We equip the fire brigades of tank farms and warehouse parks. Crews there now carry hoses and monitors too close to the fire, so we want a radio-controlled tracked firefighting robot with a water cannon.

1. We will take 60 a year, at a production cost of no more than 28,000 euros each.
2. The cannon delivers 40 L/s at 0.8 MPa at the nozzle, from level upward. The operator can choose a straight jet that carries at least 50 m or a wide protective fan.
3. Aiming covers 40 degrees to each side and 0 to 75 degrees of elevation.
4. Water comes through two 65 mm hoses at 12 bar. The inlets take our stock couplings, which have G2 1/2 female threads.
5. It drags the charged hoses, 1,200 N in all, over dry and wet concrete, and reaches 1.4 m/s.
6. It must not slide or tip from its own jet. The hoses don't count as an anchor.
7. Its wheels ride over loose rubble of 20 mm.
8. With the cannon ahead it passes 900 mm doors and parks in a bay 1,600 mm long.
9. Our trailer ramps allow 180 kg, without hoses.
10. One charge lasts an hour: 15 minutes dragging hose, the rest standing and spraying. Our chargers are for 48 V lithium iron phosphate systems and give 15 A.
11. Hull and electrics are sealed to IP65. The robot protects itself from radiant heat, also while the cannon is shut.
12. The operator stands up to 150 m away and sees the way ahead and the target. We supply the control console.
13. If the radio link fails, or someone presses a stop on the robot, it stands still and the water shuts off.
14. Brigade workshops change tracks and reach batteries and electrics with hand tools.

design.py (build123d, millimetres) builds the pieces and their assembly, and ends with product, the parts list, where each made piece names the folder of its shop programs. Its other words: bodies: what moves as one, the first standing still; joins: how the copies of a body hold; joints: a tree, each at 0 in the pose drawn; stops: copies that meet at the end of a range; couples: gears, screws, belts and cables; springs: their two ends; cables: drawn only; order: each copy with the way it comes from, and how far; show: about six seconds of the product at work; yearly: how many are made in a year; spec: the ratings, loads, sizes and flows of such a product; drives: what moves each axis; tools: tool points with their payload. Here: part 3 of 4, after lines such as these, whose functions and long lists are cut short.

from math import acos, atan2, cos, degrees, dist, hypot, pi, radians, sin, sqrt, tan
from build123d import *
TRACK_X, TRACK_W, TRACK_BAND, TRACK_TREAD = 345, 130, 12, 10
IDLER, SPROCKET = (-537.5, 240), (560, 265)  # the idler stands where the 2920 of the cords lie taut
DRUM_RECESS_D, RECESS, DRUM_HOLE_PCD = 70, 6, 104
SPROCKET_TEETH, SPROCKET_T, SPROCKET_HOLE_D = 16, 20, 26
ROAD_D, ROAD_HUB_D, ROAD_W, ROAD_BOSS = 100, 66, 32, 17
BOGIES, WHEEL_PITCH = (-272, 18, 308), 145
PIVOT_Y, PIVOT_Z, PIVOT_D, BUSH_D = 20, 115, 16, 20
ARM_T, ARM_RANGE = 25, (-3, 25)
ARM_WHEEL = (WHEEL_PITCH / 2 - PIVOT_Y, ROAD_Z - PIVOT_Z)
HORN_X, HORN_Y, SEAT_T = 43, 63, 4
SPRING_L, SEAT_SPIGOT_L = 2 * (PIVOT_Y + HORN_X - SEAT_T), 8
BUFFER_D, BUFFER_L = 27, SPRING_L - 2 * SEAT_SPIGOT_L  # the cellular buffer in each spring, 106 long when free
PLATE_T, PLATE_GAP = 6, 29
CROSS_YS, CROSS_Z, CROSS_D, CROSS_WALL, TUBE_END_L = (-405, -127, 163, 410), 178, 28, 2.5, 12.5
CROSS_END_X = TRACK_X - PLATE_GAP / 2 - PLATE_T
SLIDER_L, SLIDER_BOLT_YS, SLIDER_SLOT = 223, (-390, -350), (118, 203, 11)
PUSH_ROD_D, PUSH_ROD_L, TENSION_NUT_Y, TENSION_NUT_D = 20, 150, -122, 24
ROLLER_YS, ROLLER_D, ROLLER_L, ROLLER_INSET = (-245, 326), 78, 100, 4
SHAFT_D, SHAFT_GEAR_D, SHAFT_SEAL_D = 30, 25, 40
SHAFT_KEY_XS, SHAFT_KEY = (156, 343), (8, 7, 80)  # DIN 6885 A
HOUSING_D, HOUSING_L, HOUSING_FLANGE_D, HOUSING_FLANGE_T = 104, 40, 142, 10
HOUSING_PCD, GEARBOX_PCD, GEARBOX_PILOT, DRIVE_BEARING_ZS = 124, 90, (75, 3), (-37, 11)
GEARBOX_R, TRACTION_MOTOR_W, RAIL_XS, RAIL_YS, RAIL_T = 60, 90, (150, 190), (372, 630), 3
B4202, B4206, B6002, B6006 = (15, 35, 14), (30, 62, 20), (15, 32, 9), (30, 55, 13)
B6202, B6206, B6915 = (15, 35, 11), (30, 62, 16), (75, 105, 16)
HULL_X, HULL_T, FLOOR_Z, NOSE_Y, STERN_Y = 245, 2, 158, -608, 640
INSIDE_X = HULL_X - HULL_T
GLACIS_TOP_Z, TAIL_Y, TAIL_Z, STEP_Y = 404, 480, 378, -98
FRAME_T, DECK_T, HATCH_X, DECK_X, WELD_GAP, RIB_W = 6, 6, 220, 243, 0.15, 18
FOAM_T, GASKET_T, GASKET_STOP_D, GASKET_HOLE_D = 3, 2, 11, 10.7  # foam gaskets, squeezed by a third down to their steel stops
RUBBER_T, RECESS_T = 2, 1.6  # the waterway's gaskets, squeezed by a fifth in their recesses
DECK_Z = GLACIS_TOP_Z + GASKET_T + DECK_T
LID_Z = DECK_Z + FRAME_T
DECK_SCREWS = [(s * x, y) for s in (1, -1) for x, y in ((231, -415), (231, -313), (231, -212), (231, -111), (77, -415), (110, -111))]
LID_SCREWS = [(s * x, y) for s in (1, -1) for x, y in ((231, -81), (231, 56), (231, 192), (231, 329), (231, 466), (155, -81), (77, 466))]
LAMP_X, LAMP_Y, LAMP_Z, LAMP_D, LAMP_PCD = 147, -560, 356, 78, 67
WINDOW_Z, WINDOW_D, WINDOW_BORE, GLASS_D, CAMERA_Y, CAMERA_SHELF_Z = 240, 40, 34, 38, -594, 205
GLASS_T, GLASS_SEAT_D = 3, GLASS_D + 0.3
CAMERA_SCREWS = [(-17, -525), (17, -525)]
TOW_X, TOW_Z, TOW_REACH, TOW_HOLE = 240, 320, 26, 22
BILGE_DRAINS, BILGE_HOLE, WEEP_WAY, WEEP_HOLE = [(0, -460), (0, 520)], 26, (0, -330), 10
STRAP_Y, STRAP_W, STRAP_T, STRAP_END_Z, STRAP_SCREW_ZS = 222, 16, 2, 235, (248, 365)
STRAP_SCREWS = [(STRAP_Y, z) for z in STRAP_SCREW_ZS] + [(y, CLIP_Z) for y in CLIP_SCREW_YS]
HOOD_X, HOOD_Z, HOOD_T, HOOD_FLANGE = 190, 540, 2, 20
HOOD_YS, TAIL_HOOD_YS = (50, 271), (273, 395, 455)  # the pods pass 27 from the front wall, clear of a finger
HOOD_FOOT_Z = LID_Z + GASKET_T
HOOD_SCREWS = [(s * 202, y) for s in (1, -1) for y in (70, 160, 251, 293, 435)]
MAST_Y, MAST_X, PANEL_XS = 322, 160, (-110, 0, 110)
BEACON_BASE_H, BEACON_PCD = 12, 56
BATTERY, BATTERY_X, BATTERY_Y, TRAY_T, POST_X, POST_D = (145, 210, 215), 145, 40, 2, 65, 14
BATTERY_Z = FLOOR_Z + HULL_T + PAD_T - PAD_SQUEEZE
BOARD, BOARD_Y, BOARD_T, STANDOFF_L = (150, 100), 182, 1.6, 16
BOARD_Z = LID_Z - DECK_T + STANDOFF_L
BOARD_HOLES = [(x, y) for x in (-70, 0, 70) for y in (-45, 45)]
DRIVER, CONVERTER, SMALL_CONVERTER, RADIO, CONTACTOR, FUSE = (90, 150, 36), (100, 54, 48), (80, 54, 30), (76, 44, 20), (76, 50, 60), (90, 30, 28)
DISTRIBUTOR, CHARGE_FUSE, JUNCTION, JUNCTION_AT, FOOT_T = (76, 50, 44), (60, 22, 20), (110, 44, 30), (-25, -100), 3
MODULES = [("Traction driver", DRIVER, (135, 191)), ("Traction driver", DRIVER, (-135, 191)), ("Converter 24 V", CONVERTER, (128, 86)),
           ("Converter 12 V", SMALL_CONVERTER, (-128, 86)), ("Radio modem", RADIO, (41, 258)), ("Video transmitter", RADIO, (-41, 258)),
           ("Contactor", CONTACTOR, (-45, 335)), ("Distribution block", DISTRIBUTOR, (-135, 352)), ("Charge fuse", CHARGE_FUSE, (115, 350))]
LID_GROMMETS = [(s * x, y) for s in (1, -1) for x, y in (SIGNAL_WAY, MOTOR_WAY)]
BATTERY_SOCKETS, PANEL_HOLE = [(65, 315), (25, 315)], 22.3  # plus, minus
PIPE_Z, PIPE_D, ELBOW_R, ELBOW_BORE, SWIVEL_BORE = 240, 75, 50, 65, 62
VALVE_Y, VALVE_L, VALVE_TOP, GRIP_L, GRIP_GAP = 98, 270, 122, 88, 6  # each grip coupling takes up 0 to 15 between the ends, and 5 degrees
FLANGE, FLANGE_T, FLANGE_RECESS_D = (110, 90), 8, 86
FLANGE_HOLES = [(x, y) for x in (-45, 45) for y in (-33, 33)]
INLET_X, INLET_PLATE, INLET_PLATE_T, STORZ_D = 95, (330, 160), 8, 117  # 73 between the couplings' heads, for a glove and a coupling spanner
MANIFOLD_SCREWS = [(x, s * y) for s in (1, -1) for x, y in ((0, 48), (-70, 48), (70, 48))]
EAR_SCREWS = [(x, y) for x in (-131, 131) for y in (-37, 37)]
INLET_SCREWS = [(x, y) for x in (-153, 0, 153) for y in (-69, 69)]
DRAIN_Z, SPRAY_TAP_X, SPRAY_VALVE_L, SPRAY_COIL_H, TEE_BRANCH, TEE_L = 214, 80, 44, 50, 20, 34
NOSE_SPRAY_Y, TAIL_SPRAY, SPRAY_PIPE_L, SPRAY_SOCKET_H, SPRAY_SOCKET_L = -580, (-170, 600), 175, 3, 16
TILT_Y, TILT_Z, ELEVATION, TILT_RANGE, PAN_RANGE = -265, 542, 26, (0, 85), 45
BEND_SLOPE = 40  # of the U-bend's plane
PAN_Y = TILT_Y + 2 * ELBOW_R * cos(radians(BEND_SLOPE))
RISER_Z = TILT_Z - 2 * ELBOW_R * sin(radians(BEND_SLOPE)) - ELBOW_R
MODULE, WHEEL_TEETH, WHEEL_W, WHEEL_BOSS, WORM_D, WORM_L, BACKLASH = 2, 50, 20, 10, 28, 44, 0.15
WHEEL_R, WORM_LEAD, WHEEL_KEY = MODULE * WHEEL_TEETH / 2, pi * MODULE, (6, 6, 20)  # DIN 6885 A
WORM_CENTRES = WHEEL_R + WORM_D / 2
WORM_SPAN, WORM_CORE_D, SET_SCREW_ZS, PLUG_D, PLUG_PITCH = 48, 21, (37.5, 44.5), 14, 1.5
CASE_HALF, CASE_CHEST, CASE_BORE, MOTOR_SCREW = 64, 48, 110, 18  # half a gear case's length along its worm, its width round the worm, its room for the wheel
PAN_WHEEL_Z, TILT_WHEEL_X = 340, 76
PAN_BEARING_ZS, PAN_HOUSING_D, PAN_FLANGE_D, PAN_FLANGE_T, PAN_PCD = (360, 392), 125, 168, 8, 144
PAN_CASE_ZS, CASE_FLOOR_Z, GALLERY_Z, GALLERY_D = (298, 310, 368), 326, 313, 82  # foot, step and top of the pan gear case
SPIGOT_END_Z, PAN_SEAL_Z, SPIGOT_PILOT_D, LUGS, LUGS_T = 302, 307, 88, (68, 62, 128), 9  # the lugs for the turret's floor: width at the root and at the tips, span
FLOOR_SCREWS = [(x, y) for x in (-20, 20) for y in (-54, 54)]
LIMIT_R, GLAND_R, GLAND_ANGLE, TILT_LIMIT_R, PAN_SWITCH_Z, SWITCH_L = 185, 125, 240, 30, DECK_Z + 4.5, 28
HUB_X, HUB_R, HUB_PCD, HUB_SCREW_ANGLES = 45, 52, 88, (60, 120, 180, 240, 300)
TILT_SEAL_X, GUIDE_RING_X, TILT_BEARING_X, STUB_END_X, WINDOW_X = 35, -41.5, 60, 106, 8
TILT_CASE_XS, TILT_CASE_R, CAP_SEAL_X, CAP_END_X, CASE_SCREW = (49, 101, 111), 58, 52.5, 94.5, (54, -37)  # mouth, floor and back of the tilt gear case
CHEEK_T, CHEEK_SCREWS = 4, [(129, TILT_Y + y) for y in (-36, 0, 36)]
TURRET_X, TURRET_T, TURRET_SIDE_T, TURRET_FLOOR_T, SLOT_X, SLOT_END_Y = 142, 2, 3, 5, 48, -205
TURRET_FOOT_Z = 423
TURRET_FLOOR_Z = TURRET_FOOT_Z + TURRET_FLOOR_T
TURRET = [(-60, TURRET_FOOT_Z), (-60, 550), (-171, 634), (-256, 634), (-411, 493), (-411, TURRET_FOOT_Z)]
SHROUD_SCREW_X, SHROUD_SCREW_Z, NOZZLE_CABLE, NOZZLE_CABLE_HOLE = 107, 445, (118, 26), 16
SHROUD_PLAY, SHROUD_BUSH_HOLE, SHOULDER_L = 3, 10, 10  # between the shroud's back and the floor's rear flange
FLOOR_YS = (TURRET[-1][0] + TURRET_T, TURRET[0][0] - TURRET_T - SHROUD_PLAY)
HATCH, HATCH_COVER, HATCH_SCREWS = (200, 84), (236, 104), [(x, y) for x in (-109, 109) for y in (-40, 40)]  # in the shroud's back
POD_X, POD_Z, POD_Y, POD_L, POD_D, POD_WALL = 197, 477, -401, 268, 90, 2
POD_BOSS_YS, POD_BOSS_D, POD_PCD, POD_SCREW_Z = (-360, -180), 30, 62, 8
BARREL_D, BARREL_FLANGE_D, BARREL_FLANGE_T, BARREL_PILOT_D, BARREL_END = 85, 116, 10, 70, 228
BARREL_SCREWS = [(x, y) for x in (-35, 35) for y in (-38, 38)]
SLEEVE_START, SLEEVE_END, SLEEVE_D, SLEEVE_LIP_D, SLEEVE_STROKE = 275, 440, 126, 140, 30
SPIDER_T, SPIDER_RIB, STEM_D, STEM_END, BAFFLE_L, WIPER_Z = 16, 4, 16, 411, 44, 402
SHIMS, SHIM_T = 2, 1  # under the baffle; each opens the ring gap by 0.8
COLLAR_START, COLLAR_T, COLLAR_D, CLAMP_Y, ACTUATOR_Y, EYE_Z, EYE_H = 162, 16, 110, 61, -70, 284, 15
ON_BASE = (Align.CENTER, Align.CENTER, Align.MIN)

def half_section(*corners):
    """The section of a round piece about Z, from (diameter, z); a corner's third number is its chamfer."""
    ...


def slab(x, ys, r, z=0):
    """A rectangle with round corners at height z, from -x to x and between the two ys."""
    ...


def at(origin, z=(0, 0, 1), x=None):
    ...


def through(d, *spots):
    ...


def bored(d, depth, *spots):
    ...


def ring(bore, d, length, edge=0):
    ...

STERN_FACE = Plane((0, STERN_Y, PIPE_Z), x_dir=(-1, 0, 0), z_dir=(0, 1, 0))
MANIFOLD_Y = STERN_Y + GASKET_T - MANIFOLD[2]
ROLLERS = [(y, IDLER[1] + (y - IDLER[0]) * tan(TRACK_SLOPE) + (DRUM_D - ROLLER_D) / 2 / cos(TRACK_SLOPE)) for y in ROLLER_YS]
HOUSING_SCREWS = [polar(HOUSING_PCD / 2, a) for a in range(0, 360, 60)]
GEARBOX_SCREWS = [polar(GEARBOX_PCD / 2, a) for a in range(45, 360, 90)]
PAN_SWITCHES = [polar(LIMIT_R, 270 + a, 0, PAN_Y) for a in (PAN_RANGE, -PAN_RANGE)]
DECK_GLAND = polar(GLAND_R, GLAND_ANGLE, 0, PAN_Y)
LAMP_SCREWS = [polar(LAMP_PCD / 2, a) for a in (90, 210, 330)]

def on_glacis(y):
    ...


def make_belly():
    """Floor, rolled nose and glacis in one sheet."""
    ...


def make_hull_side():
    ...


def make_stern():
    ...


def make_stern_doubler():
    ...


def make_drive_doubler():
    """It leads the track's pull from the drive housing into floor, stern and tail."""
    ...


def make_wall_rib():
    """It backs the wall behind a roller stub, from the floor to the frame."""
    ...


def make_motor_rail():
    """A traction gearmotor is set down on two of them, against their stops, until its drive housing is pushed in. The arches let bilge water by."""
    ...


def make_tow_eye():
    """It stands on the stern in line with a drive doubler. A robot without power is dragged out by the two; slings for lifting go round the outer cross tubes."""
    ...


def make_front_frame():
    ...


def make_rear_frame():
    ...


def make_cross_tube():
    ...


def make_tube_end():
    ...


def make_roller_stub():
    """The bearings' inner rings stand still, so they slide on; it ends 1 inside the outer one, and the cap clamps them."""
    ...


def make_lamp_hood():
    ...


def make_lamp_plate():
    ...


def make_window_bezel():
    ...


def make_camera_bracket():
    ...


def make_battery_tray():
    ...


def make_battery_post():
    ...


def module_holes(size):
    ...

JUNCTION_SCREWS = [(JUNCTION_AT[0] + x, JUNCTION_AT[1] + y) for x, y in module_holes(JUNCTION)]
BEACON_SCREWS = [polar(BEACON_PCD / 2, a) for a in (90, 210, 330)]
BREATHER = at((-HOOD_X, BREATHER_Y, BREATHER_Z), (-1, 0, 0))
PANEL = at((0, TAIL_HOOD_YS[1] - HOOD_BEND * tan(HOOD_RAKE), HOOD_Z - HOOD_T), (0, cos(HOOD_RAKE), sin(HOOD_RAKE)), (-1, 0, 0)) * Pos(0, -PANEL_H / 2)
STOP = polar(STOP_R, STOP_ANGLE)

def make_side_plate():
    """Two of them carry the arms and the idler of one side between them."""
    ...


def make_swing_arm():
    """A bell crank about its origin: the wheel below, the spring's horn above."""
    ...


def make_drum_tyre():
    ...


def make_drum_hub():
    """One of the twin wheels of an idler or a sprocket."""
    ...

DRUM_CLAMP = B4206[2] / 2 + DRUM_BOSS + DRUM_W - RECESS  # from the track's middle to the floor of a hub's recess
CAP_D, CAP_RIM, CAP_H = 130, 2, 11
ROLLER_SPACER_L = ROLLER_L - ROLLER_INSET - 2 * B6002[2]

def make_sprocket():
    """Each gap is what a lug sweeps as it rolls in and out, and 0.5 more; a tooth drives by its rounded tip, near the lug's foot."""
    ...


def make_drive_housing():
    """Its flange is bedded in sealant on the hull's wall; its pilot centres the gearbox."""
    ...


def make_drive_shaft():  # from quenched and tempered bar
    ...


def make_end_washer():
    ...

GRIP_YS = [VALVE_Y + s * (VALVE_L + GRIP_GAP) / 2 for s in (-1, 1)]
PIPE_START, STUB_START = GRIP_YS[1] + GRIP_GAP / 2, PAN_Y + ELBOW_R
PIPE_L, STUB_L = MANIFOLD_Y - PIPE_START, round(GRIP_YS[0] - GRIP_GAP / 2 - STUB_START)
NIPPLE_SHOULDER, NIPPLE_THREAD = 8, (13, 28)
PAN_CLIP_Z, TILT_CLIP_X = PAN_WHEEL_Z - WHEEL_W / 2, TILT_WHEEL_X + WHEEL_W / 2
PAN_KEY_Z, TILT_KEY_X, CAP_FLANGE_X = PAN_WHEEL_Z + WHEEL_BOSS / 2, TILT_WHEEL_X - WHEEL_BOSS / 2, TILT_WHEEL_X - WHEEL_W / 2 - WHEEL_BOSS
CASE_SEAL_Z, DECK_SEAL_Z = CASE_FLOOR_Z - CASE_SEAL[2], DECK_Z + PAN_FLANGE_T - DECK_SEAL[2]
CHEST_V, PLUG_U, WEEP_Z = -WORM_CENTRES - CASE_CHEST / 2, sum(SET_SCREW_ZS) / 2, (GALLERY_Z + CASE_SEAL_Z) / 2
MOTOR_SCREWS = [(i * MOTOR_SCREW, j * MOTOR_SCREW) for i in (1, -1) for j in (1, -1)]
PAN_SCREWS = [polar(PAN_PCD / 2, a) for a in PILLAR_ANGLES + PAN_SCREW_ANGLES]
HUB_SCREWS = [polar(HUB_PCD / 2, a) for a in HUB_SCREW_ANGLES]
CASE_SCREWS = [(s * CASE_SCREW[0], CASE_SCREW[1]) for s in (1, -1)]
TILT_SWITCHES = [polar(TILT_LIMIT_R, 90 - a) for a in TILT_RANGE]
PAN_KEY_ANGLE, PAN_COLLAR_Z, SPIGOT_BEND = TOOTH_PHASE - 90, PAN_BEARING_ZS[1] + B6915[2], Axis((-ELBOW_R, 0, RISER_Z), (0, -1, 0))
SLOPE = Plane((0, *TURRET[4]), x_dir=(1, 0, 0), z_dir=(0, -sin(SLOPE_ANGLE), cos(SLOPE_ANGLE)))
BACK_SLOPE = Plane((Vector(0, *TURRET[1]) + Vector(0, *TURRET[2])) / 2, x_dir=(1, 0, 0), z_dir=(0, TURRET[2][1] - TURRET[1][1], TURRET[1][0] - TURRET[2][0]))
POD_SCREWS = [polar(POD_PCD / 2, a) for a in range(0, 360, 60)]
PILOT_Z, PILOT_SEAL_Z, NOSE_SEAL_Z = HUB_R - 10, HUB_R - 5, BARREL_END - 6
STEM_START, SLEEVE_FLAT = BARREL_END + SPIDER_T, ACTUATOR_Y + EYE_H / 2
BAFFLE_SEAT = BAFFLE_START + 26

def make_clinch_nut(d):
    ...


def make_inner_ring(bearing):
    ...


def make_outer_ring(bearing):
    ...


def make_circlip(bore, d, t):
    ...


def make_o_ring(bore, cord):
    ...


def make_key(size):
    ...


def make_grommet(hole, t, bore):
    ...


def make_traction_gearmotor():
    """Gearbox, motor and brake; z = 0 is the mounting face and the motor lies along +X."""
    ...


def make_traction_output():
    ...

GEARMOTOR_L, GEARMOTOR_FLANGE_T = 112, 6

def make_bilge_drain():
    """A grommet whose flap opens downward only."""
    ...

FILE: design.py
def make_headlamp():
    with BuildPart() as p:
        revolve(half_section((0, -34), (52, -34, 6), (52, 0), (54.6, 0), (54.6, 1.6), (60.2, 1.6), (60.2, 0), (LAMP_D, 0), (LAMP_D, 12, 2),
                             (55, 12), (55, 11.4), (56, 11.4), (56, 6), (0, 6)), Axis.Z)
        with Locations(*[(x, y, 12) for x, y in LAMP_SCREWS]):
            CounterBoreHole(2.25, 4, 6)
    return p.part


def make_disc(d, t):
    with BuildPart() as p:
        Cylinder(d / 2, t, align=ON_BASE)
    return p.part


def make_pod_camera():
    with BuildPart() as p:
        revolve(half_section((0, -1), (26, -1), (26, -3), (43, -3), (43, 0), (74, 0), (74, 24, 2), (50, 24), (50, 60, 3), (0, 60)), Axis.Z)
        bored(4, 9, *[at((x, y, 0), (0, 0, -1)) for x, y in POD_SCREWS])
    return p.part


def make_camera_base():  # the origin of the head's three parts is where its axes cross
    foot = CAMERA_SHELF_Z - WINDOW_Z
    with BuildPart() as p:
        extrude(slab(25, (-10, 78), 6, foot), 5)
        revolve(half_section((0, foot), (20, foot), (20, -19), (8.1, -19), (8.1, -28), (0, -28)), Axis.Z)
        through(4.5, *[(x, y - CAMERA_Y) for x, y in CAMERA_SCREWS])
    return p.part


def make_camera_yoke():
    with BuildPart() as p:
        revolve(half_section((0, -27.9), (8, -27.9), (8, -18.9), (18, -18.9), (18, -15), (0, -15)), Axis.Z)
        with Locations((0, 0, -17)):
            Box(26.2, 8, 21, align=ON_BASE)
        with Locations((0, 0, -13)):
            Box(20.2, 10, 20, align=ON_BASE, mode=Mode.SUBTRACT)
        through(4.1, at((0, 0, 0), (1, 0, 0)))
    return p.part


def make_camera():
    """A ball that turns close behind the glass, where the window opens 50 degrees each way."""
    with BuildPart() as p:
        Sphere(10)
        Cylinder(2, 26, rotation=(0, 90, 0))
        Cylinder(5, 12, rotation=(90, 0, 0), align=ON_BASE)
    return p.part


# ---------------------------------------------------------------- where each copy stands, in the order of the work

UP, DOWN, FORE, AFT = Vector(0, 0, 1), Vector(0, 0, -1), Vector(0, -1, 0), Vector(0, 1, 0)
FLIP = Rot(X=180)
SIDES = {"left": 1, "right": -1}
places, bodies = {}, {"hull": []}
joins, joints, stops, couples, springs, drives = [], [], [], [], [], []


def way(place, direction=UP):
    """A direction of that place in the robot's frame."""
    return (place * Pos(direction)).position - place.position


def fit(piece, place, body):
    places.setdefault(piece, []).append(place)
    bodies.setdefault(body, []).append(f"{piece}-{len(places[piece])}")
    return bodies[body][-1]


def join(how, first, *others):
    joins.extend([first, other, how] for other in others)


def joint(name, on, moves, place, kind="hinge", **more):
    joints.append({"name": name, "type": kind, "on": on, "moves": moves, "at": place.position, "axis": way(place), **more})


class Bench:
    """Steps of the assembly: the robot itself, or a group that is built aside.
    Every screw without a lock nut is set with medium thread locker, which also seals the tapped holes that lead into hull or hoods."""

    def __init__(self, name=None, body="hull"):
        self.name, self.body, self.steps = name, body, []

    def step(self, names, come, travel, **more):
        self.steps.append({"put": names, **({"from": come, "travel": travel} if come else {}), **more})

    def put(self, piece, place, come=None, travel=40, body=None, **more):
        self.step([name := fit(piece, place, body or self.body)], come, travel, **more)
        return name

    def several(self, piece, spots, come, travel, body=None):
        self.step(names := [fit(piece, spot, body or self.body) for spot in spots], come, travel)
        return names

    def screws(self, piece, face, spots=((0, 0),), body=None):
        """Screws whose heads bear on that face."""
        return self.several(piece, [face * Pos(*spot) for spot in spots], way(face), int(piece.rpartition("x")[2]) + 2, body)

    def gasket(self, piece, face, spots, **how):
        """A foam gasket on that face, with a stop at each screw."""
        self.put(piece, face, **(how or {"come": way(face)}))
        self.several("Gasket stop", [face * Pos(*spot) for spot in spots], way(face), 5)

    def unit(self, parts, come, travel):
        """The parts (piece, place, body) of one bought unit."""
        self.step(names := [fit(*part) for part in parts], come, travel)
        return names

    def bearing(self, size, place, come, travel, inner_body, outer_body):
        return self.unit([(f"Bearing {size} inner ring", place, inner_body), (f"Bearing {size} outer ring", place, outer_body)], come, travel)

    def group(self, bench, come=None, travel=40, **more):
        self.steps.append({"group": bench.name, "steps": bench.steps})
        self.step(["@" + bench.name], come, travel, **more)


def across(x, y, z, s=1):
    """A place whose +Z points to side s of the robot and whose +X points aft."""
    return at((x, y, z), (s, 0, 0), AFT)

def weld_hull(line):
    """MIG welds: tight seams on the skin, fillets on what stands inside it."""
    belly, floor = line.put("Belly", Pos()), FLOOR_Z + HULL_T
    shelf = Bench("camera shelf")
    bracket = shelf.put("Camera bracket", Pos())
    join("press", bracket, *shelf.several("Clinch nut M4", [Pos(x, y, CAMERA_SHELF_Z - HULL_T) * FLIP for x, y in CAMERA_SCREWS], DOWN, 10))
    line.group(shelf, path=[(0, 0, 2), (0, 200, 0), (0, 0, 300)])
    join("weld", belly, bracket)
    tray = line.put("Battery tray", Pos(0, BATTERY_Y, floor), UP, 300)
    join("weld", belly, tray)
    join("weld", tray, *line.several("Battery post", [Pos(s * POST_X, BATTERY_Y, floor) for s in (1, -1)], UP, 300))
    join("weld", belly, *line.several("Motor rail", [across(s * x, 0, 0) for s in (1, -1) for x in RAIL_XS], UP, 300))
    stern = Bench("stern")
    wall = stern.put("Stern", Pos())
    join("weld", wall, *stern.several("Tow eye", [across(s * TOW_X, STERN_Y, TOW_Z) for s in (1, -1)], AFT, 20))
    join("weld", wall, stern.put("Stern doubler", STERN_FACE.location * Pos(Z=-HULL_T - FRAME_T), FORE, 200))
    line.group(stern, UP, 300)
    join("weld", belly, wall)
    sides = []
    for name, s in SIDES.items():
        side, out = Bench(f"{name} wall"), Vector(s, 0, 0)
        sides.append(side.put("Hull side", across(INSIDE_X if s > 0 else -HULL_X, 0, 0)))
        join("press", sides[-1], *side.several("Clinch nut M5", [across(s * INSIDE_X, *spot, -s) for spot in STRAP_SCREWS], -out, 10))
        doubler = side.put("Drive doubler", across(INSIDE_X - FRAME_T if s > 0 else -INSIDE_X, *SPROCKET), -out)
        join("weld", sides[-1], doubler, *side.several("Wall rib", [at((s * INSIDE_X, y, floor + WELD_GAP), (0, s, 0), -out) for y in ROLLER_YS], -out, 20))
        join("weld", sides[-1], *side.several("Roller stub", [across(s * HULL_X, *spot, s) for spot in ROLLERS], out, 20))
        line.group(side, out, 60)
        join("weld", belly, sides[-1], doubler)
        join("weld", wall, sides[-1], doubler)
    for y in CROSS_YS:
        cross, end = Bench(f"cross member {y}"), CROSS_END_X - TUBE_END_L
        tube = cross.put("Cross tube", across(-end, y, CROSS_Z))
        join("weld", tube, *[cross.put("Tube end", across(s * end, y, CROSS_Z, s), Vector(s, 0, 0)) for s in (1, -1)])
        line.group(cross, Vector(1, 0, 0), 620)
        join("weld", tube, *sides)
    front = line.put("Front frame", Pos(Z=GLACIS_TOP_Z - FRAME_T), UP)
    join("weld", front, belly, *sides)
    join("weld", line.put("Rear frame", Pos(Z=GLACIS_TOP_Z), UP), front, wall, *sides)
    for s in (1, -1):
        lamp = Bench(f"lamp hood {s}")
        hood = lamp.put("Lamp hood", Pos(X=s * LAMP_X))
        join("weld", hood, lamp.put("Lamp plate", at((s * LAMP_X, LAMP_Y, LAMP_Z), FORE, (1, 0, 0)), FORE))
        line.group(lamp, UP, 120)
        join("weld", belly, hood)
    return belly


SPRAY_FACES = [on_glacis(NOSE_SPRAY_Y).location, Pos(*TAIL_SPRAY, TAIL_Z) * Rot(Z=200)]
SPRAY_TAP = at((-SPRAY_TAP_X, MANIFOLD_Y, PIPE_Z), FORE, (1, 0, 0))


def fit_nose(line, belly):
    floor = FLOOR_Z + HULL_T
    join("snap", belly, *line.several("Bilge drain", [Pos(*spot, floor) for spot in BILGE_DRAINS], DOWN, 10), line.put("Weep grommet", Pos(*WEEP_WAY, floor), DOWN, 10))
    for face, inward in zip(SPRAY_FACES, (AFT, FORE)):
        line.put("Spray socket", face, way(face), 20)
        line.put("Ring nut", face * Pos(Z=-HULL_T) * FLIP, path=[-way(face) * 20, inward * 300, UP * 300])
    head, centre = Bench("camera head"), Pos(0, CAMERA_Y, WINDOW_Z)
    base, yoke, camera = head.unit([("Camera base", centre, "hull"), ("Camera yoke", centre, "camera yoke"), ("Camera", centre, "camera")], None, 0)
    line.group(head, path=[(0, 0, 10), (0, 300, 0), (0, 0, 300)])
    line.screws("Cap screw M4x10", Pos(Z=CAMERA_SHELF_Z + 5), CAMERA_SCREWS)
    joint("camera pan", "hull", "camera yoke", centre, range=[-30, 30])
    joint("camera tilt", "camera yoke", "camera", centre * Rot(Y=-90), range=[-25, 25])
    # the head is one bought unit with its own servos
    drives.extend({"joint": name, "by": pair, "rated": 0.2, "peak": 0.4, "speed": 40} for name, pair in (("camera pan", [base, yoke]), ("camera tilt", [yoke, camera])))
    window = at((0, NOSE_Y, WINDOW_Z), FORE)
    bezel = line.put("Window bezel", window, FORE)
    join("glue", bezel, belly, line.put("Window glass", window, FORE))
    for s in (1, -1):
        face = at((s * LAMP_X, LAMP_Y, LAMP_Z), FORE, (1, 0, 0))
        lamp = Bench(f"headlamp {s}")
        lamp.unit([("Headlamp", face, "hull"), ("Headlamp lens", face * Pos(Z=6), "hull")], None, 0)
        lamp.put("O-ring 55x2", face * Pos(Z=0.8), AFT)
        line.group(lamp, FORE, 60)
        line.screws("Button screw M4x10", face * Pos(Z=6), LAMP_SCREWS)


def fit_feed(line):
    """The valve goes in from above; inlets, manifold and pipe follow through the stern as one. The two grip couplings are tightened last, and leave the swivel free of strain."""
    along = lambda y: at((0, y, PIPE_Z), AFT, UP)
    front = line.put("Grip coupling", along(GRIP_YS[0]), path=[(0, 50, 0), (0, 0, 300)])
    valve, centre = Bench("valve"), Pos(0, VALVE_Y, PIPE_Z)
    body, disc = valve.unit([("Water valve", centre, "hull"), ("Water valve disc", centre, "valve disc")], None, 0)
    rear = valve.put("Grip coupling", along(GRIP_YS[1]), AFT, 60)
    line.group(valve, path=[(0, 50, 0), (0, 0, 300)])
    joint("valve", "hull", "valve disc", centre, range=[0, 90])
    drives.append({"joint": "valve", "by": [body, disc], "rated": 20, "peak": 30, "speed": 30})
    face, feed = STERN_FACE.location, Bench("feed")
    inlets, outer = Bench("inlets"), face * Pos(Z=GASKET_T + INLET_PLATE_T)
    plate = inlets.put("Inlet plate", face * Pos(Z=GASKET_T))
    join("weld", plate, *inlets.several("Inlet nipple", [outer * Pos(X=s * INLET_X) for s in (1, -1)], AFT, 20))  # TIG
    pipe, start, inner = Bench("pipe"), face * Pos(Z=PIPE_START - STERN_Y), face * Pos(Z=MANIFOLD_Y - STERN_Y)
    tube = pipe.put("Feed pipe", start)
    join("weld", tube, pipe.put("Pipe flange", start * Pos(Z=PIPE_L - FLANGE_T), AFT))  # TIG
    feed.put("Manifold", inner)
    feed.put("Manifold gasket", face * Pos(Z=GASKET_T - RECESS_T), AFT)
    feed.group(inlets, AFT)
    feed.screws("Cap screw M8x20", outer, MANIFOLD_SCREWS + EAR_SCREWS)
    feed.put("Spray valve", SPRAY_TAP, FORE, 20)  # ahead of the main valve, so that the robot is cooled with the jet shut
    feed.put("Spray tee", SPRAY_TAP * Pos(Z=SPRAY_VALVE_L), FORE, 20)
    feed.put("Flange gasket", inner * Pos(Z=RECESS_T - RUBBER_T), FORE)
    feed.group(pipe, FORE)
    feed.screws("Cap screw M8x20", inner * Pos(Z=-FLANGE_T) * FLIP, FLANGE_HOLES)
    line.gasket("Inlet gasket", face, INLET_SCREWS)
    line.group(feed, AFT, 460)
    line.several("Cap screw M6x20", [outer * Pos(*spot) for spot in INLET_SCREWS], AFT, 90)
    line.put("Drain cock", outer * Pos(Y=DRAIN_Z - PIPE_Z), AFT, 60)
    join("clamp", front, "Feed stub-1", body)
    join("clamp", rear, body, tube)
    for s in (1, -1):
        line.put("Hose coupling", outer * Pos(s * INLET_X, 0, NIPPLE_SHOULDER), AFT)
    nose, tail = (face * Pos(Z=SPRAY_SOCKET_H) for face in SPRAY_FACES)
    line.put("Spray nozzle", nose, way(nose), 20)  # up the glacis at lamps, pods, turret and the barrel's underside; the water runs back over the window
    line.put("Spray pipe", tail, UP, 20)
    line.put("Spray nozzle", tail * Pos(Z=SPRAY_PIPE_L), UP, 20)  # forward over the hoods at the turret's back


def fit_final_drive(line, name, s):
    body, out = f"{name} sprocket", Vector(s, 0, 0)
    axis = across(0, *SPROCKET, s)
    wall, face = axis * Pos(Z=HULL_X), axis * Pos(Z=HULL_X - HOUSING_L)
    motor = [fit("Traction gearmotor", face * Rot(Z=180), "hull"), fit("Traction gearmotor output", face, body)]
    line.step(motor, None, 0, path=[(0, 0, 20), (0, -200, 0), (0, 0, 300)])
    drive = Bench(f"{name} final drive", body)
    housing = drive.put("Drive housing", wall, body="hull")
    outer = drive.bearing(6206, wall * Pos(Z=DRIVE_BEARING_ZS[1]), out, 40, body, "hull")
    join("press", housing, outer[1], drive.put("Shaft seal", wall * Pos(Z=HOUSING_L - 8), out, body="hull"))
    shaft = drive.put("Drive shaft", axis, out, 200)
    inner = drive.bearing(6206, wall * Pos(Z=DRIVE_BEARING_ZS[0]), -out, 130, body, "hull")
    join("press", shaft, outer[0], inner[0])
    join("press", housing, inner[1])
    drive.put("Circlip 30", wall * Pos(Z=DRIVE_BEARING_ZS[0] - 1.5), -out, 110)
    for x, d in zip(SHAFT_KEY_XS, (SHAFT_GEAR_D, SHAFT_D)):
        drive.put("Key 8x7x80", axis * Pos(d / 2 - 4, 0, x), AFT, 20)
    line.group(drive, out, 160)
    line.screws("Cap screw M6x20", wall * Pos(Z=HOUSING_FLANGE_T), HOUSING_SCREWS)
    line.several("Bonded seal M8", [wall * Pos(x, y, HOUSING_FLANGE_T) for x, y in GEARBOX_SCREWS], out, 5)
    line.screws("Cap screw M8x65", wall * Pos(Z=HOUSING_FLANGE_T + 1), GEARBOX_SCREWS)
    middle = axis * Pos(Z=TRACK_X)
    tyred_wheel(line, "Drum", middle * FLIP * Pos(Z=SPROCKET_T / 2), out, 120, body)
    sprocket = line.put("Sprocket", middle, out, 80, body)
    tyred_wheel(line, "Drum", middle * Pos(Z=SPROCKET_T / 2), out, 60, body)
    line.put("End washer", middle * Pos(Z=DRUM_CLAMP), out, body=body)
    line.screws("Button screw M10x25", middle * Pos(Z=DRUM_CLAMP + 5), body=body)  # the key carries the torque
    joint(f"{name} track", "hull", body, across(s * TRACK_X, *SPROCKET))
    drives.append({"joint": f"{name} track", "by": motor, "rated": 85, "peak": 150, "speed": 900, "brake": True})  # 4.8 N m x 20 x 0.9: the two pull 1670; hose and rolling ask up to 1400, which the tracks grip on dry ground (800 on wet)
    return sprocket


def tyred_wheel(bench, kind, place, come, travel, body):
    wheel = Bench(f"{kind.lower()} wheel {len(places.get(kind + ' hub', [])) + 1}", body)
    hub, rim = wheel.put(f"{kind} hub", place), wheel.put(f"{kind} tyre", place, way(place))
    join("overmould", rim, hub)
    bench.group(wheel, come, travel)
    return rim


def build_swing_arm(name, pivot):
    """An arm with its bush, spring seat, wheel bearing and axle."""
    bench, wheel, hub, side = Bench(f"{name} arm", f"{name} arm"), f"{name} wheel", pivot * Pos(*ARM_WHEEL), way(pivot)
    arm = bench.put("Swing arm", pivot)
    join("press", arm, bench.put("Pivot bush", pivot * Pos(Z=0.2 - PLATE_GAP / 2), side))
    join("press", arm, bench.put("Spring seat", pivot * Pos(HORN_X, HORN_Y) * Rot(Y=-90), way(pivot, (-1, 0, 0)), 12))
    inner, outer = bench.bearing(4202, hub * Pos(Z=-B4202[2] / 2), side, 30, wheel, bench.body)
    join("press", arm, outer)
    bench.put("Circlip 35 inside", hub * Pos(Z=B4202[2] / 2), side, 20)
    join("press", inner, bench.put("Road axle", hub, side, 60, wheel))
    joint(bench.body, "hull", bench.body, pivot, range=list(ARM_RANGE))
    joint(wheel, bench.body, wheel, across(*hub.position))
    return bench, arm


def fit_side_frame(line, name, s):
    """The inner plate lies on the bench; bogies, idler and spacers are laid on it and the outer plate shuts them in. It gives the wheels that the track turns."""
    out, x, reach, idler = Vector(s, 0, 0), s * TRACK_X, PLATE_GAP / 2 + PLATE_T, f"{name} idler"
    frame, pivots, wheels, hub = Bench(f"{name} side frame"), {}, {}, across(x, *IDLER, s)
    frame.put("Side plate", across(x - s * (reach - PLATE_T / 2), 0, 0))
    for k, centre in enumerate(BOGIES):
        bogie, arms = Bench(f"{name} bogie {k + 1}"), {}
        for d in (-1, 1):
            label = f"{name} {2 * k + 1 + (d > 0)}"
            pivots[label] = at((x, centre + d * PIVOT_Y, PIVOT_Z), (d, 0, 0), (0, d, 0))
            bench, arms[label] = build_swing_arm(label, pivots[label])
            if d > 0:
                spring = bogie.put("Spring", at((x, centre - SPRING_L / 2, PIVOT_Z + HORN_Y), AFT), AFT)
                buffer = bogie.put("Spring buffer", at((x, centre - BUFFER_L / 2, PIVOT_Z + HORN_Y), AFT), AFT, 120)
            bogie.group(bench, AFT if d > 0 else None)
        for copy, length in ((spring, SPRING_L), (buffer, BUFFER_L)):
            ends = [[f"{label} arm", (x, centre + d * length / 2, PIVOT_Z + HORN_Y)] for label, d in zip(arms, (-1, 1))]
            springs.append({"copy": copy, "from": ends[0], "to": ends[1]})
        frame.group(bogie, out, 70)
        for label, arm in arms.items():
            frame.put("Pivot sleeve", pivots[label] * Pos(Z=-PLATE_GAP / 2), out)
            pin = frame.put("Stop pin", pivots[label] * Pos(*STOP), out)
            stops.extend({"joint": f"{label} arm", "at": end, "between": [arm, pin]} for end in ARM_RANGE)
    tensioner = Bench(f"{name} tensioner")
    slider = tensioner.put("Idler slider", hub)
    inner, outer = tensioner.bearing(4206, hub * Pos(Z=-B4206[2] / 2), out, 40, idler, "hull")
    join("press", slider, outer)
    tensioner.put("Circlip 62 inside", hub * Pos(Z=B4206[2] / 2), out, 20)
    tensioner.put("Push rod", at((x, IDLER[0] + SLIDER_L, IDLER[1]), AFT), AFT)
    frame.group(tensioner, out)
    frame.put("Tension nut", across(x, TENSION_NUT_Y, IDLER[1]), out)
    frame.put("Tall nut M12", at((x, TENSION_NUT_Y + TENSION_NUT_D / 2, IDLER[1]), AFT), AFT, 10)
    frame.screws("Hexagon screw M12x100", at((x, IDLER[0] + SLIDER_L + PUSH_ROD_L - 10 + 100, IDLER[1]), AFT))  # the idler goes 29 back and 15 forward
    frame.several("Plate spacer", [across(x - s * PLATE_GAP / 2, y, CROSS_Z, s) for y in CROSS_YS], out, 40)
    frame.put("Side plate", across(x + s * (reach - PLATE_T / 2), 0, 0), out, 60)
    bolts = [(pivot.position.Y, PIVOT_Z) for pivot in pivots.values()] + [(y, IDLER[1]) for y in SLIDER_BOLT_YS]
    frame.several("Button screw M10x55", [across(x + s * reach, *spot, s) for spot in bolts], out, 60)
    frame.several("Lock nut M10", [across(x - s * reach, *spot, -s) for spot in bolts], -out, 20)
    for label, pivot in pivots.items():
        for turn in (FLIP, Pos()):
            boss, body = pivot * Pos(*ARM_WHEEL) * turn * Pos(Z=B4202[2] / 2), f"{label} wheel"
            wheels[body] = tyred_wheel(frame, "Road", boss, way(boss), 40, body)
            frame.screws("Button screw M8x30", boss * Pos(Z=ROAD_BOSS + ROAD_W - RECESS), body=body)
    tyred_wheel(frame, "Drum", hub * FLIP * Pos(Z=B4206[2] / 2), -out, 40, idler)
    join("press", inner, frame.put("Idler axle", hub, -out, 120, idler))
    wheels[idler] = tyred_wheel(frame, "Drum", hub * Pos(Z=B4206[2] / 2), out, 60, idler)
    frame.put("Idler cap", hub * Pos(Z=DRUM_CLAMP), out, body=idler)
    frame.screws("Countersunk screw M10x35", hub * Pos(Z=DRUM_CLAMP + RECESS + CAP_H), body=idler)
    joint(idler, "hull", idler, across(x, *IDLER))
    line.group(frame, out, 140)
    line.several("Cap screw M12x60", [across(x + s * reach, y, CROSS_Z, s) for y in CROSS_YS], out, 65)
    return wheels


def fit_running_gear(line, name, s):
    out, sprocket = Vector(s, 0, 0), fit_final_drive(line, name, s)
    wheels = fit_side_frame(line, name, s)
    for k, spot in enumerate(ROLLERS):
        body, start = f"{name} roller {k + 1}", across(s * (TRACK_X - ROLLER_L / 2), *spot, s)
        bench = Bench(body, body)
        wheels[body] = bench.put("Return roller", start)
        inboard = bench.bearing(6002, start, -out, 20, "hull", body)
        bench.put("Roller spacer", start * Pos(Z=B6002[2]), out, 100, "hull")
        outboard = bench.bearing(6002, start * Pos(Z=B6002[2] + ROLLER_SPACER_L), out, 20, "hull", body)  # by a plate across both rings, until it meets the spacer
        join("press", wheels[body], inboard[1], outboard[1])
        line.group(bench, out, 110)
        line.put("Roller cap", start * Pos(Z=ROLLER_L), out, 20)
        line.screws("Button screw M10x25", start * Pos(Z=ROLLER_L + 4))
        joint(body, "hull", body, across(s * TRACK_X, *spot))
    return sprocket, wheels


def elbow_at(start, heading, toward):
    """The place of an elbow that leaves start along heading and turns toward the other way; and its far end."""
    centre = start + toward * ELBOW_R
    return at(centre, heading.cross(toward), -toward), centre + heading * ELBOW_R


def fit_worm_drive(bench, name, case, centre, plug, motor):
    """The worm is screwed in through its wheel, and bearings and gearmotor follow. centre is the worm's middle, with -X toward the plug at the set screws, through which the case is also greased."""
    body, shaft_body, along = bench.body, f"{name} worm", way(centre)
    worm = bench.put("Worm", centre, along, 130, shaft_body, lead=WORM_LEAD, at=centre.position)
    for turn in (Rot(Y=180), Pos()):
        seat = centre * turn * Pos(Z=WORM_SPAN)
        inner, outer = bench.bearing(6202, seat, way(seat), 20, shaft_body, body)
        join("press", inner, worm)
        join("press", outer, case)
        bench.put("Circlip 35 inside", seat * Pos(Z=B6202[2]), way(seat), 10)
    face, flat = Pos(Z=CASE_HALF), centre * Rot(Z=180)
    parts = bench.unit([(motor, centre * face, body), (f"{motor} shaft", flat * face, shaft_body)], along, 40)
    bench.screws("Cap screw M4x16", centre * face * Pos(Z=GEARMOTOR_FLANGE_T), MOTOR_SCREWS)
    bench.several("Set screw M5x6", [flat * Pos(WORM_CORE_D / 2, 0, z) * Rot(Y=90) for z in SET_SCREW_ZS], way(flat, (1, 0, 0)), plug, shaft_body)
    bench.put("Screw plug", flat * Pos(plug, 0, PLUG_U) * Rot(Y=90), way(flat, (1, 0, 0)), 12)
    joint(shaft_body, body, shaft_body, centre)
    return worm, parts


PAN, TILT = Pos(0, PAN_Y, 0), Pos(0, TILT_Y, TILT_Z) * Rot(X=90 - ELEVATION)
PAN_KEYED = PAN * Rot(Z=PAN_KEY_ANGLE)
TILT_CASE = across(0, TILT_Y, TILT_Z)


def build_turret():
    neck, right, slope = Bench("gooseneck", "turret"), Vector(1, 0, 0), Vector(0, -cos(radians(BEND_SLOPE)), sin(radians(BEND_SLOPE)))
    spigot = neck.put("Pan spigot", PAN)  # both seams TIG welded, in a jig that holds spigot and trunnion by their seats
    elbow = neck.put("Elbow", elbow_at(Vector(-ELBOW_R, PAN_Y, RISER_Z + ELBOW_R), -right, slope)[0], -right, 20)
    axis = at((0, TILT_Y, TILT_Z), right, slope)
    trunnion = neck.put("Trunnion", axis, slope, 60)
    join("weld", elbow, spigot, trunnion)
    turret, cap, (_, floor, back) = Bench("turret", "turret"), TILT * at((0, 0, 0), right, UP), TILT_CASE_XS
    turret.group(neck)
    plate = turret.put("Turret floor", Pos(), DOWN, 160)
    turret.screws("Countersunk screw M6x12", PAN * Pos(Z=TURRET_FOOT_Z) * FLIP, FLOOR_SCREWS)
    join("snap", plate, turret.put("Slot liner", PAN * Pos(Z=TURRET_FOOT_Z), UP, 10))
    turret.put("Guide ring", axis * Pos(Z=GUIDE_RING_X - 2), right, 150)
    turret.put("O-ring 70x3", axis * Pos(Z=-TILT_SEAL_X), right, 150)
    turret.put("Tilt hub", TILT, right, 160, "cannon")
    turret.put("O-ring 70x3", axis * Pos(Z=TILT_SEAL_X), right, 80)  # after the hub, so that neither ring crosses the barrel's port
    carrier, seat = Bench("hub cap", "cannon"), cap * Pos(Z=TILT_BEARING_X)
    piece = carrier.put("Hub cap", cap)
    inner, outer = carrier.bearing(6006, seat, -right, 45, "turret", "cannon")
    join("press", outer, piece)
    carrier.put("Circlip 55 inside", seat * Pos(Z=-2), -right, 30)
    carrier.put("O-ring 105x3", cap * Pos(Z=CAP_SEAL_X), right, 50)
    carrier.put("Key 6x6x20", cap * Pos(PIPE_D / 2 - 3.5, 0, TILT_KEY_X), way(cap, (1, 0, 0)), 10)
    carrier.screws("Cap screw M5x8", cap * Pos(Z=CAP_END_X), [(0, -TILT_LIMIT_R)])  # the limit bolt
    turret.group(carrier, right, 80)
    join("press", inner, trunnion)
    turret.put("Circlip 30", seat * Pos(Z=B6006[2]), right, 40)
    turret.screws("Cap screw M5x16", cap * Pos(Z=CAP_FLANGE_X - 5.5), HUB_SCREWS, "cannon")
    wheel = turret.put("Worm wheel", cap * Pos(Z=TILT_WHEEL_X) * FLIP, right, 60, "cannon")
    turret.put("Circlip 75", cap * Pos(Z=TILT_CLIP_X), right, 30, "cannon")
    case = turret.put("Tilt gear case", TILT_CASE, right, 70)
    turret.put("Washer M12", axis * Pos(Z=back), right, 10)
    turret.screws("Cap screw M12x25", axis * Pos(Z=back + 2.5))
    worm, motor = fit_worm_drive(turret, "tilt", case, at((TILT_WHEEL_X, TILT_Y, TILT_Z - WORM_CENTRES), AFT, -right), back - TILT_WHEEL_X, "Tilt gearmotor")
    turret.put("Cheek", Pos(), right, 60)
    turret.several("Large washer M6", [Pos(*spot, TURRET_FLOOR_Z + CHEEK_T) for spot in CHEEK_SCREWS], UP, 5)
    turret.screws("Button screw M6x10", Pos(Z=TURRET_FLOOR_Z + CHEEK_T + 1.6), CHEEK_SCREWS)
    turret.several("Large washer M8", [TILT_CASE * Pos(*spot, back + CHEEK_T) for spot in CASE_SCREWS], right, 5)
    turret.screws("Cap screw M8x20", TILT_CASE * Pos(Z=back + CHEEK_T + 2), CASE_SCREWS)
    turret.several("Proximity switch", [TILT_CASE * Pos(*spot, floor) * FLIP for spot in TILT_SWITCHES], right, 25)
    turret.several("Thin nut M12x1", [TILT_CASE * Pos(*spot, back) for spot in TILT_SWITCHES], right, 25)
    turret.put("Junction box", Pos(*JUNCTION_AT, TURRET_FLOOR_Z), UP)
    turret.screws("Cap screw M4x8", Pos(Z=TURRET_FLOOR_Z + FOOT_T), JUNCTION_SCREWS)
    turret.screws("Cap screw M5x8", Pos(0, PAN_Y - LIMIT_R, TURRET_FOOT_Z) * FLIP)  # the limit bolt
    joint("tilt", "turret", "cannon", TILT * Rot(Y=-90), range=[a - ELEVATION for a in TILT_RANGE])
    couples.append({"follows": "tilt worm", "drive": "tilt", "ratio": WHEEL_TEETH, "between": [worm, wheel]})
    drives.append({"joint": "tilt", "by": motor, "rated": 83, "peak": 150, "speed": 11})  # 0.19 N m x 33 x 0.72 x 50 x 0.37
    return turret, spigot


def fit_front_deck(line):
    """The whole swivel is built on the deck and lowered into the hull."""
    deck, top, (foot_z, step_z, case_z) = Bench("front deck"), PAN * Pos(Z=DECK_Z), PAN_CASE_ZS
    deck.put("Front deck", Pos(Z=DECK_Z))
    housing = deck.put("Pan housing", top, UP, 60)  # its flange and its screws' heads are bedded in sealant
    deck.several("Pillar", [PAN * Pos(x, y, case_z) for x, y in PAN_SCREWS[:4]], DOWN, 60)
    deck.screws("Countersunk screw M8x30", top * Pos(Z=PAN_FLANGE_T), PAN_SCREWS[:4])
    deck.screws("Countersunk screw M8x25", top * Pos(Z=PAN_FLANGE_T), PAN_SCREWS[4:])
    deck.several("Lock nut M8", [top * Pos(x, y, -DECK_T) * FLIP for x, y in PAN_SCREWS[4:]], DOWN, 15)
    deck.several("Proximity switch", [Pos(x, y, PAN_SWITCH_Z) for x, y in PAN_SWITCHES], DOWN, 20)
    deck.several("Thin nut M12x1", [Pos(x, y, DECK_Z - DECK_T) * FLIP for x, y in PAN_SWITCHES], DOWN, 30)
    deck.put("Cable gland", Pos(*DECK_GLAND, DECK_Z - DECK_T) * FLIP, DOWN, 15)
    upper = deck.bearing(6915, PAN * Pos(Z=PAN_BEARING_ZS[1]), UP, 40, "turret", "hull")
    join("press", housing, deck.put("Deck seal", PAN * Pos(Z=DECK_SEAL_Z), UP, 20))
    turret, spigot = build_turret()
    deck.group(turret, UP, 130)
    lower = deck.bearing(6915, PAN * Pos(Z=PAN_BEARING_ZS[0]), DOWN, 85, "turret", "hull")
    join("press", spigot, upper[0], lower[0])
    join("press", housing, upper[1], lower[1])
    deck.put("Key 6x6x20", PAN_KEYED * Pos(PIPE_D / 2 - 3.5, 0, PAN_KEY_Z), way(PAN_KEYED, (1, 0, 0)), 10, "turret")
    wheel = deck.put("Worm wheel", PAN_KEYED * Pos(Z=PAN_WHEEL_Z), DOWN, 70, "turret")
    deck.put("Circlip 75", PAN * Pos(Z=PAN_CLIP_Z - 2.5), DOWN, 45, "turret")
    deck.put("O-ring 70x3", PAN * Pos(Z=PAN_SEAL_Z), DOWN, 25, "turret")
    chest = Bench("pan gear case")
    case = chest.put("Pan gear case", PAN)
    join("press", case, chest.put("Gear case seal", PAN * Pos(Z=CASE_SEAL_Z), UP, 60))
    chest.put("Weep nipple", PAN * at((0, CHEST_V, WEEP_Z), FORE), FORE, 10)
    deck.group(chest, DOWN, 80)
    deck.screws("Cap screw M8x70", PAN * Pos(Z=step_z) * FLIP, [(x, -y) for x, y in PAN_SCREWS[:4]])
    worm, motor = fit_worm_drive(deck, "pan", case, PAN * at((0, -WORM_CENTRES, PAN_WHEEL_Z), (1, 0, 0), AFT), CASE_CHEST / 2, "Pan gearmotor")
    foot, under = Bench("feed elbow"), PAN * Pos(Z=foot_z - FLANGE_T)  # all TIG welded
    flange = foot.put("Elbow flange", under)
    place, end = elbow_at(under.position, DOWN, AFT)
    join("weld", foot.put("Elbow", place, DOWN, 20), flange, foot.put("Feed stub", at(end, AFT), AFT, 20))
    deck.put("Flange gasket", PAN * Pos(Z=foot_z + RECESS_T - RUBBER_T), DOWN, 20)
    deck.group(foot, DOWN, 60)
    deck.screws("Cap screw M8x20", under * FLIP, FLANGE_HOLES)
    line.gasket("Deck gasket", Pos(Z=GLACIS_TOP_Z), DECK_SCREWS)
    line.group(deck, path=[(0, 0, 3), (0, -10, 0), (0, 0, 100), (0, -80, 0), (0, 0, 200)])
    line.screws("Button screw M6x16", Pos(Z=DECK_Z), DECK_SCREWS)
    joint("pan", "hull", "turret", PAN, range=[-PAN_RANGE, PAN_RANGE])
    couples.append({"follows": "pan worm", "drive": "pan", "ratio": -WHEEL_TEETH, "between": [worm, wheel]})
    drives.append({"joint": "pan", "by": motor, "rated": 40, "peak": 76, "speed": 25})  # 0.19 N m x 14 x 0.81 x 50 x 0.37

def fit_electrics(line, belly):
    join("glue", belly, *line.several("Battery pad", [Pos(s * BATTERY_X, BATTERY_Y, FLOOR_Z + HULL_T) for s in (1, -1)], UP, 300))
    line.step([fit("Battery", Pos(s * BATTERY_X, BATTERY_Y, BATTERY_Z), "hull") for s in (1, -1)], None, 0, path=[(0, 0, 35), (0, 40, 0), (0, 0, 300)])
    clamp, bar = Bench("battery clamp"), Pos(0, BATTERY_Y, BATTERY_Z + BATTERY[2])
    join("press", clamp.put("Battery clamp", bar), *clamp.several("Clinch nut M4", [bar * Pos(*spot) * FLIP for spot in module_holes(FUSE)], DOWN, 10))
    clamp.put("Fuse holder", bar * Pos(Z=TRAY_T), UP)
    clamp.screws("Cap screw M4x8", bar * Pos(Z=TRAY_T + FOOT_T), module_holes(FUSE))
    line.group(clamp, UP, 60)
    line.screws("Cap screw M8x16", bar * Pos(Z=TRAY_T), [(POST_X, 0), (-POST_X, 0)])
    lid, top = Bench("rear lid"), Pos(Z=LID_Z)
    plate = lid.put("Rear lid", top)
    join("press", plate, *lid.several("Standoff", [Pos(x, BOARD_Y + y, BOARD_Z - STANDOFF_L) for x, y in BOARD_HOLES], DOWN, 20))
    join("snap", plate, *lid.several("Lid grommet", [top * Pos(*spot) for spot in LID_GROMMETS], UP, 12))
    lid.several("Battery socket", [top * Pos(*spot) for spot in BATTERY_SOCKETS], UP, 40)
    lid.several("Ring nut", [top * Pos(*spot, -DECK_T) * FLIP for spot in BATTERY_SOCKETS], DOWN, 40)
    lid.put("Controller board", Pos(0, BOARD_Y, BOARD_Z), UP)
    lid.screws("Cap screw M3x8", Pos(0, BOARD_Y, BOARD_Z + BOARD_T), BOARD_HOLES)
    for piece, size, spot in MODULES:
        lid.put(piece, top * Pos(*spot), UP, 70)
        lid.screws("Cap screw M4x10", top * Pos(*spot, FOOT_T), module_holes(size))
    line.gasket("Lid gasket", Pos(Z=LID_Z - DECK_T - GASKET_T), LID_SCREWS, path=[(0, 0, 1), (0, 700, 0)])
    line.group(lid, path=[(0, 0, 3), (0, 60, 0), (0, 0, 100)])  # its leads go round behind the batteries, which leaves 300 to lift it by
    line.screws("Button screw M6x16", top, LID_SCREWS)
    for name, s in SIDES.items():
        out = Vector(s, 0, 0)
        line.put("Lid strap", Pos(s * HULL_X, STRAP_Y) * Rot(Z=90 - 90 * s), UP, 200)
        line.put(f"{name.title()} lid clip", Pos(X=s * HULL_X), out, 15)
        line.several("Button screw M5x8", [across(s * (HULL_X + STRAP_T), *spot, s) for spot in STRAP_SCREWS], out, 10)
    line.gasket("Hood gasket", top, HOOD_SCREWS, come=UP, travel=80)
    hood, tail = Bench("hood"), Bench("tail hood")  # TIG welded
    end = lambda y: at((0, y, HOOD_FOOT_Z), FORE, (1, 0, 0))
    join("weld", hood.put("Hood", Pos()), hood.put("Hood end", end(HOOD_YS[0] + HOOD_T), FORE), hood.put("Hood frame", end(HOOD_YS[1]), AFT))
    join("weld", tail.put("Tail hood", Pos()), frame := tail.put("Hood frame", end(TAIL_HOOD_YS[0] + HOOD_T), FORE), tail.put("Tail panel", PANEL, AFT, 80))
    rigged, roof = Bench("rigged tail hood"), Pos(0, MAST_Y, HOOD_Z)
    rigged.group(tail)
    for piece, x in zip(("Isolator", "Stop button", "Charge socket"), PANEL_XS):
        rigged.put(piece, PANEL * Pos(X=x), way(PANEL), 50)
        rigged.put("Ring nut", PANEL * Pos(x, 0, -HOOD_T) * FLIP, -way(PANEL), 40)
    rigged.put("Breather", BREATHER, way(BREATHER), 20)  # the 15 L that hull and hoods draw when they are quenched from 70 to 20 C come in here, in a minute, at 12 mbar
    rigged.put("Breather nut", BREATHER * Pos(Z=-HOOD_T) * FLIP, -way(BREATHER), 20)
    rigged.put("O-ring 70x3", roof * Pos(Z=1.2), UP, 10)
    rigged.unit([("Beacon", roof, "hull"), ("Beacon lens", roof * Pos(Z=BEACON_BASE_H), "hull")], UP, 20)
    rigged.several("Cap screw M4x8", [roof * Pos(x, y, -HOOD_T) * FLIP for x, y in BEACON_SCREWS], DOWN, 10)
    for s in (1, -1):
        rigged.put("O-ring 16x2", roof * Pos(s * MAST_X, 0, 0.8), UP, 10)
        rigged.unit([("Antenna foot", roof * Pos(X=s * MAST_X), "hull"), ("Antenna whip", roof * Pos(s * MAST_X, 0, 52), "hull")], UP, 20)
        rigged.put("Thin nut M12", roof * Pos(s * MAST_X, 0, -HOOD_T) * FLIP, DOWN, 20)
    join("glue", frame, rigged.put("Seam gasket", end(TAIL_HOOD_YS[0]), FORE, 10))
    line.group(rigged, UP, 130)  # its power leads are long enough for this lift; the others are plugged through its open front
    line.group(hood, path=[(0, -3, 2), (0, 0, 130)])
    line.screws("Button screw M5x10", Pos(Z=HOOD_FOOT_Z + HOOD_T), HOOD_SCREWS)


def fit_shroud(line):
    shell, shroud, fronts, ways = Bench("shroud shell", "turret"), Bench("shroud", "turret"), [], {}  # TIG welded
    roof, hatch = shell.put("Shroud", Pos()), BACK_SLOPE.location
    join("press", roof, *shell.several("Clinch nut M5", [hatch * Pos(x, y, -TURRET_T) * FLIP for x, y in HATCH_SCREWS], -way(hatch), 10))
    for s in (1, -1):
        out, front = Vector(s, 0, 0), at((s * POD_X, POD_Y, POD_Z), AFT, (-s, 0, 0))
        side = shell.put("Shroud side", across(TURRET_X if s > 0 else -TURRET_X - TURRET_SIDE_T, 0, 0), out)
        bosses = shell.several("Pod boss", [across(s * TURRET_X, y, POD_Z, s) for y in POD_BOSS_YS], out, 20)
        join("weld", side, roof, *bosses)
        join("weld", shell.put("Pod tube", front, out), *bosses, shell.put("Pod end", front * Pos(Z=POD_L), AFT))
        fronts.append(front)
        ways[s] = bosses[1]
    shroud.group(shell)
    join("snap", roof, shroud.put("Shroud grommet", SLOPE.location * Pos(*NOZZLE_CABLE), SLOPE.z_dir, 10))
    for s, boss in ways.items():
        join("press", boss, shroud.put("Pod cable bush", across(s * TURRET_X, POD_BOSS_YS[1], POD_Z, s), Vector(-s, 0, 0), 20))
    for k, front in enumerate(fronts):
        eye = Bench(f"pod camera {k + 1}", "turret")
        eye.put("Pod cap", front)
        eye.put("Pod camera", front, AFT)
        eye.screws("Button screw M4x10", front * Pos(Z=-4) * FLIP, POD_SCREWS)
        shroud.group(eye, FORE, 70)
        for a in (90, -90):
            shroud.screws("Button screw M4x6", front * Pos(Z=POD_SCREW_Z) * Rot(X=a) * Pos(Z=POD_D / 2))
    line.group(shroud, path=[(0, -SHROUD_PLAY / 2, 0), (0, 0, 220)])
    pair = lambda y, out: [at((s * SHROUD_SCREW_X, y, SHROUD_SCREW_Z), out) for s in (1, -1)]
    line.several("Button screw M5x8", pair(TURRET[-1][0], FORE), FORE, 10, "turret")
    join("snap", roof, *line.several("Shroud bush", pair(TURRET[0][0], AFT), AFT, 10, "turret"))
    line.several("Shoulder screw", pair(FLOOR_YS[1], AFT), AFT, 25, "turret")  # the back floats on their shoulders, whatever length the shroud has come out
    line.put("Shroud cover", hatch, way(hatch), 20, "turret")  # once the pods and the nozzle are plugged into the junction box
    line.screws("Button screw M5x8", hatch * Pos(Z=TURRET_T), HATCH_SCREWS, "turret")


def fit_cannon(line):
    barrel, nozzle, muzzle = Bench("barrel", "cannon"), Bench("nozzle", "cannon"), way(TILT)
    tube = barrel.put("Barrel", TILT)
    barrel.put("O-ring 67x2", TILT * Pos(Z=PILOT_SEAL_Z), -muzzle, 15)
    barrel.put("O-ring 70x3", TILT * Pos(Z=NOSE_SEAL_Z), muzzle, 15)
    line.group(barrel, muzzle, 200)
    line.screws("Cap screw M6x20", TILT * Pos(Z=HUB_R + BARREL_FLANGE_T), BARREL_SCREWS, "cannon")
    core = Bench("baffle and stem", "cannon")
    core.put("Spider", TILT * Pos(Z=BARREL_END))
    core.put("Stem", TILT * Pos(Z=STEM_START), muzzle)
    core.screws("Cap screw M8x30", TILT * Pos(Z=BARREL_END) * FLIP)
    nozzle.put("Nozzle body", TILT)
    nozzle.group(core, -muzzle, 240)
    nozzle.put("O-ring 95x3", TILT * Pos(Z=WIPER_Z), muzzle)
    for k in range(SHIMS):
        nozzle.put("Baffle shim", TILT * Pos(Z=STEM_END + k * SHIM_T), muzzle)
    nozzle.put("Baffle", TILT, muzzle)
    nozzle.screws("Button screw M8x40", TILT * Pos(Z=BAFFLE_SEAT))
    clamp = TILT * Pos(Z=COLLAR_START)
    join("clamp", tube, line.put("Collar", clamp, muzzle, 80, "cannon"))
    line.screws("Cap screw M6x30", clamp * Pos(15, CLAMP_Y, COLLAR_T / 2) * Rot(Y=90), body="cannon")
    line.group(nozzle, muzzle, 50)  # screwed on with thread locker
    line.put("Sleeve", TILT, muzzle, 190, "sleeve")
    foot = clamp * Pos(0, ACTUATOR_Y, COLLAR_T)
    parts = line.unit([("Nozzle actuator", foot, "cannon"), ("Nozzle actuator rod", foot, "sleeve")], way(TILT, FORE), 40)
    line.screws("Button screw M6x25", clamp * Pos(Y=ACTUATOR_Y) * FLIP, body="cannon")
    line.screws("Button screw M6x25", TILT * Pos(0, ACTUATOR_Y - EYE_H / 2, EYE_Z) * Rot(X=90), body="sleeve")
    joint("sleeve", "cannon", "sleeve", TILT * Pos(Z=SLEEVE_START), "slide", range=[0, SLEEVE_STROKE])
    stops.extend({"joint": "sleeve", "at": end, "between": parts} for end in (0, SLEEVE_STROKE))
    drives.append({"joint": "sleeve", "by": parts, "rated": 500, "peak": 700, "speed": 5})  # jet and wiper ask 360


def build_robot():
    line, hull = Bench(), Bench("hull")
    belly = weld_hull(hull)
    line.group(hull)
    fit_nose(line, belly)
    gear = {name: fit_running_gear(line, name, s) for name, s in SIDES.items()}
    fit_front_deck(line)
    fit_feed(line)
    fit_electrics(line, belly)
    fit_shroud(line)
    fit_cannon(line)
    for name, s in SIDES.items():  # each track is an endless band that is worked on over the slackened idler; it runs round, but is drawn standing on the hull
        track, (sprocket, wheels) = line.put("Track", across(s * TRACK_X, 0, 0), in_place="wound"), gear[name]
        couples.extend({"follows": wheel, "drive": f"{name} track", "between": [rim, sprocket], "belt": track} for wheel, rim in wheels.items())
    return line.steps


def copies(piece, shape):
    return [place * shape for place in places[piece]]


ORDER = build_robot()

if __name__ == "__main__":
    assembly = Compound(children=[
        *copies("Belly", make_belly()),  # Belly
        *copies("Camera bracket", make_camera_bracket()),  # Camera bracket
        *copies("Clinch nut M4", make_clinch_nut(4)),  # Clinch nut M4
        *copies("Battery tray", make_battery_tray()),  # Battery tray
        *copies("Battery post", make_battery_post()),  # Battery post
        *copies("Motor rail", make_motor_rail()),  # Motor rail
        *copies("Stern", make_stern()),  # Stern
        *copies("Tow eye", make_tow_eye()),  # Tow eye
        *copies("Stern doubler", make_stern_doubler()),  # Stern doubler
        *copies("Hull side", make_hull_side()),  # Hull side
        *copies("Clinch nut M5", make_clinch_nut(5)),  # Clinch nut M5
        *copies("Drive doubler", make_drive_doubler()),  # Drive doubler
        *copies("Wall rib", make_wall_rib()),  # Wall rib
        *copies("Roller stub", make_roller_stub()),  # Roller stub
        *copies("Cross tube", make_cross_tube()),  # Cross tube
        *copies("Tube end", make_tube_end()),  # Tube end
        *copies("Front frame", make_front_frame()),  # Front frame
        *copies("Rear frame", make_rear_frame()),  # Rear frame
        *copies("Lamp hood", make_lamp_hood()),  # Lamp hood
        *copies("Lamp plate", make_lamp_plate()),  # Lamp plate
        *copies("Bilge drain", make_bilge_drain()),  # Bilge drain
        *copies("Weep grommet", make_grommet(WEEP_HOLE, HULL_T, 6)),  # Weep grommet
        *copies("Camera base", make_camera_base()),  # Camera base
        *copies("Camera yoke", make_camera_yoke()),  # Camera yoke
        *copies("Camera", make_camera()),  # Camera
        *copies("Window bezel", make_window_bezel()),  # Window bezel
        *copies("Window glass", make_disc(GLASS_D, GLASS_T)),  # Window glass
        *copies("Headlamp", make_headlamp()),  # Headlamp
        *copies("Headlamp lens", make_disc(55.8, 5)),  # Headlamp lens
        *copies("O-ring 55x2", make_o_ring(55, 2)),  # O-ring 55x2
        *copies("Traction gearmotor", make_traction_gearmotor()),  # Traction gearmotor
        *copies("Traction gearmotor output", make_traction_output()),  # Traction gearmotor output
        *copies("Drive housing", make_drive_housing()),  # Drive housing
        *copies("Bearing 6206 inner ring", make_inner_ring(B6206)),  # Bearing 6206 inner ring
        *copies("Bearing 6206 outer ring", make_outer_ring(B6206)),  # Bearing 6206 outer ring
        *copies("Shaft seal", ring(SHAFT_SEAL_D, B6206[1], 7, 0.5)),  # Shaft seal
        *copies("Drive shaft", make_drive_shaft()),  # Drive shaft
        *copies("Circlip 30", make_circlip(28.6, 35.6, 1.5)),  # Circlip 30
        *copies("Key 8x7x80", make_key(SHAFT_KEY)),  # Key 8x7x80
        *copies("Bonded seal M8", ring(8.7, 14, 1)),  # Bonded seal M8
        *copies("Drum hub", make_drum_hub()),  # Drum hub
        *copies("Drum tyre", make_drum_tyre()),  # Drum tyre
        *copies("Sprocket", make_sprocket()),  # Sprocket
        *copies("End washer", make_end_washer()),  # End washer
        *copies("Side plate", make_side_plate()),  # Side plate
        *copies("Swing arm", make_swing_arm()),  # Swing arm
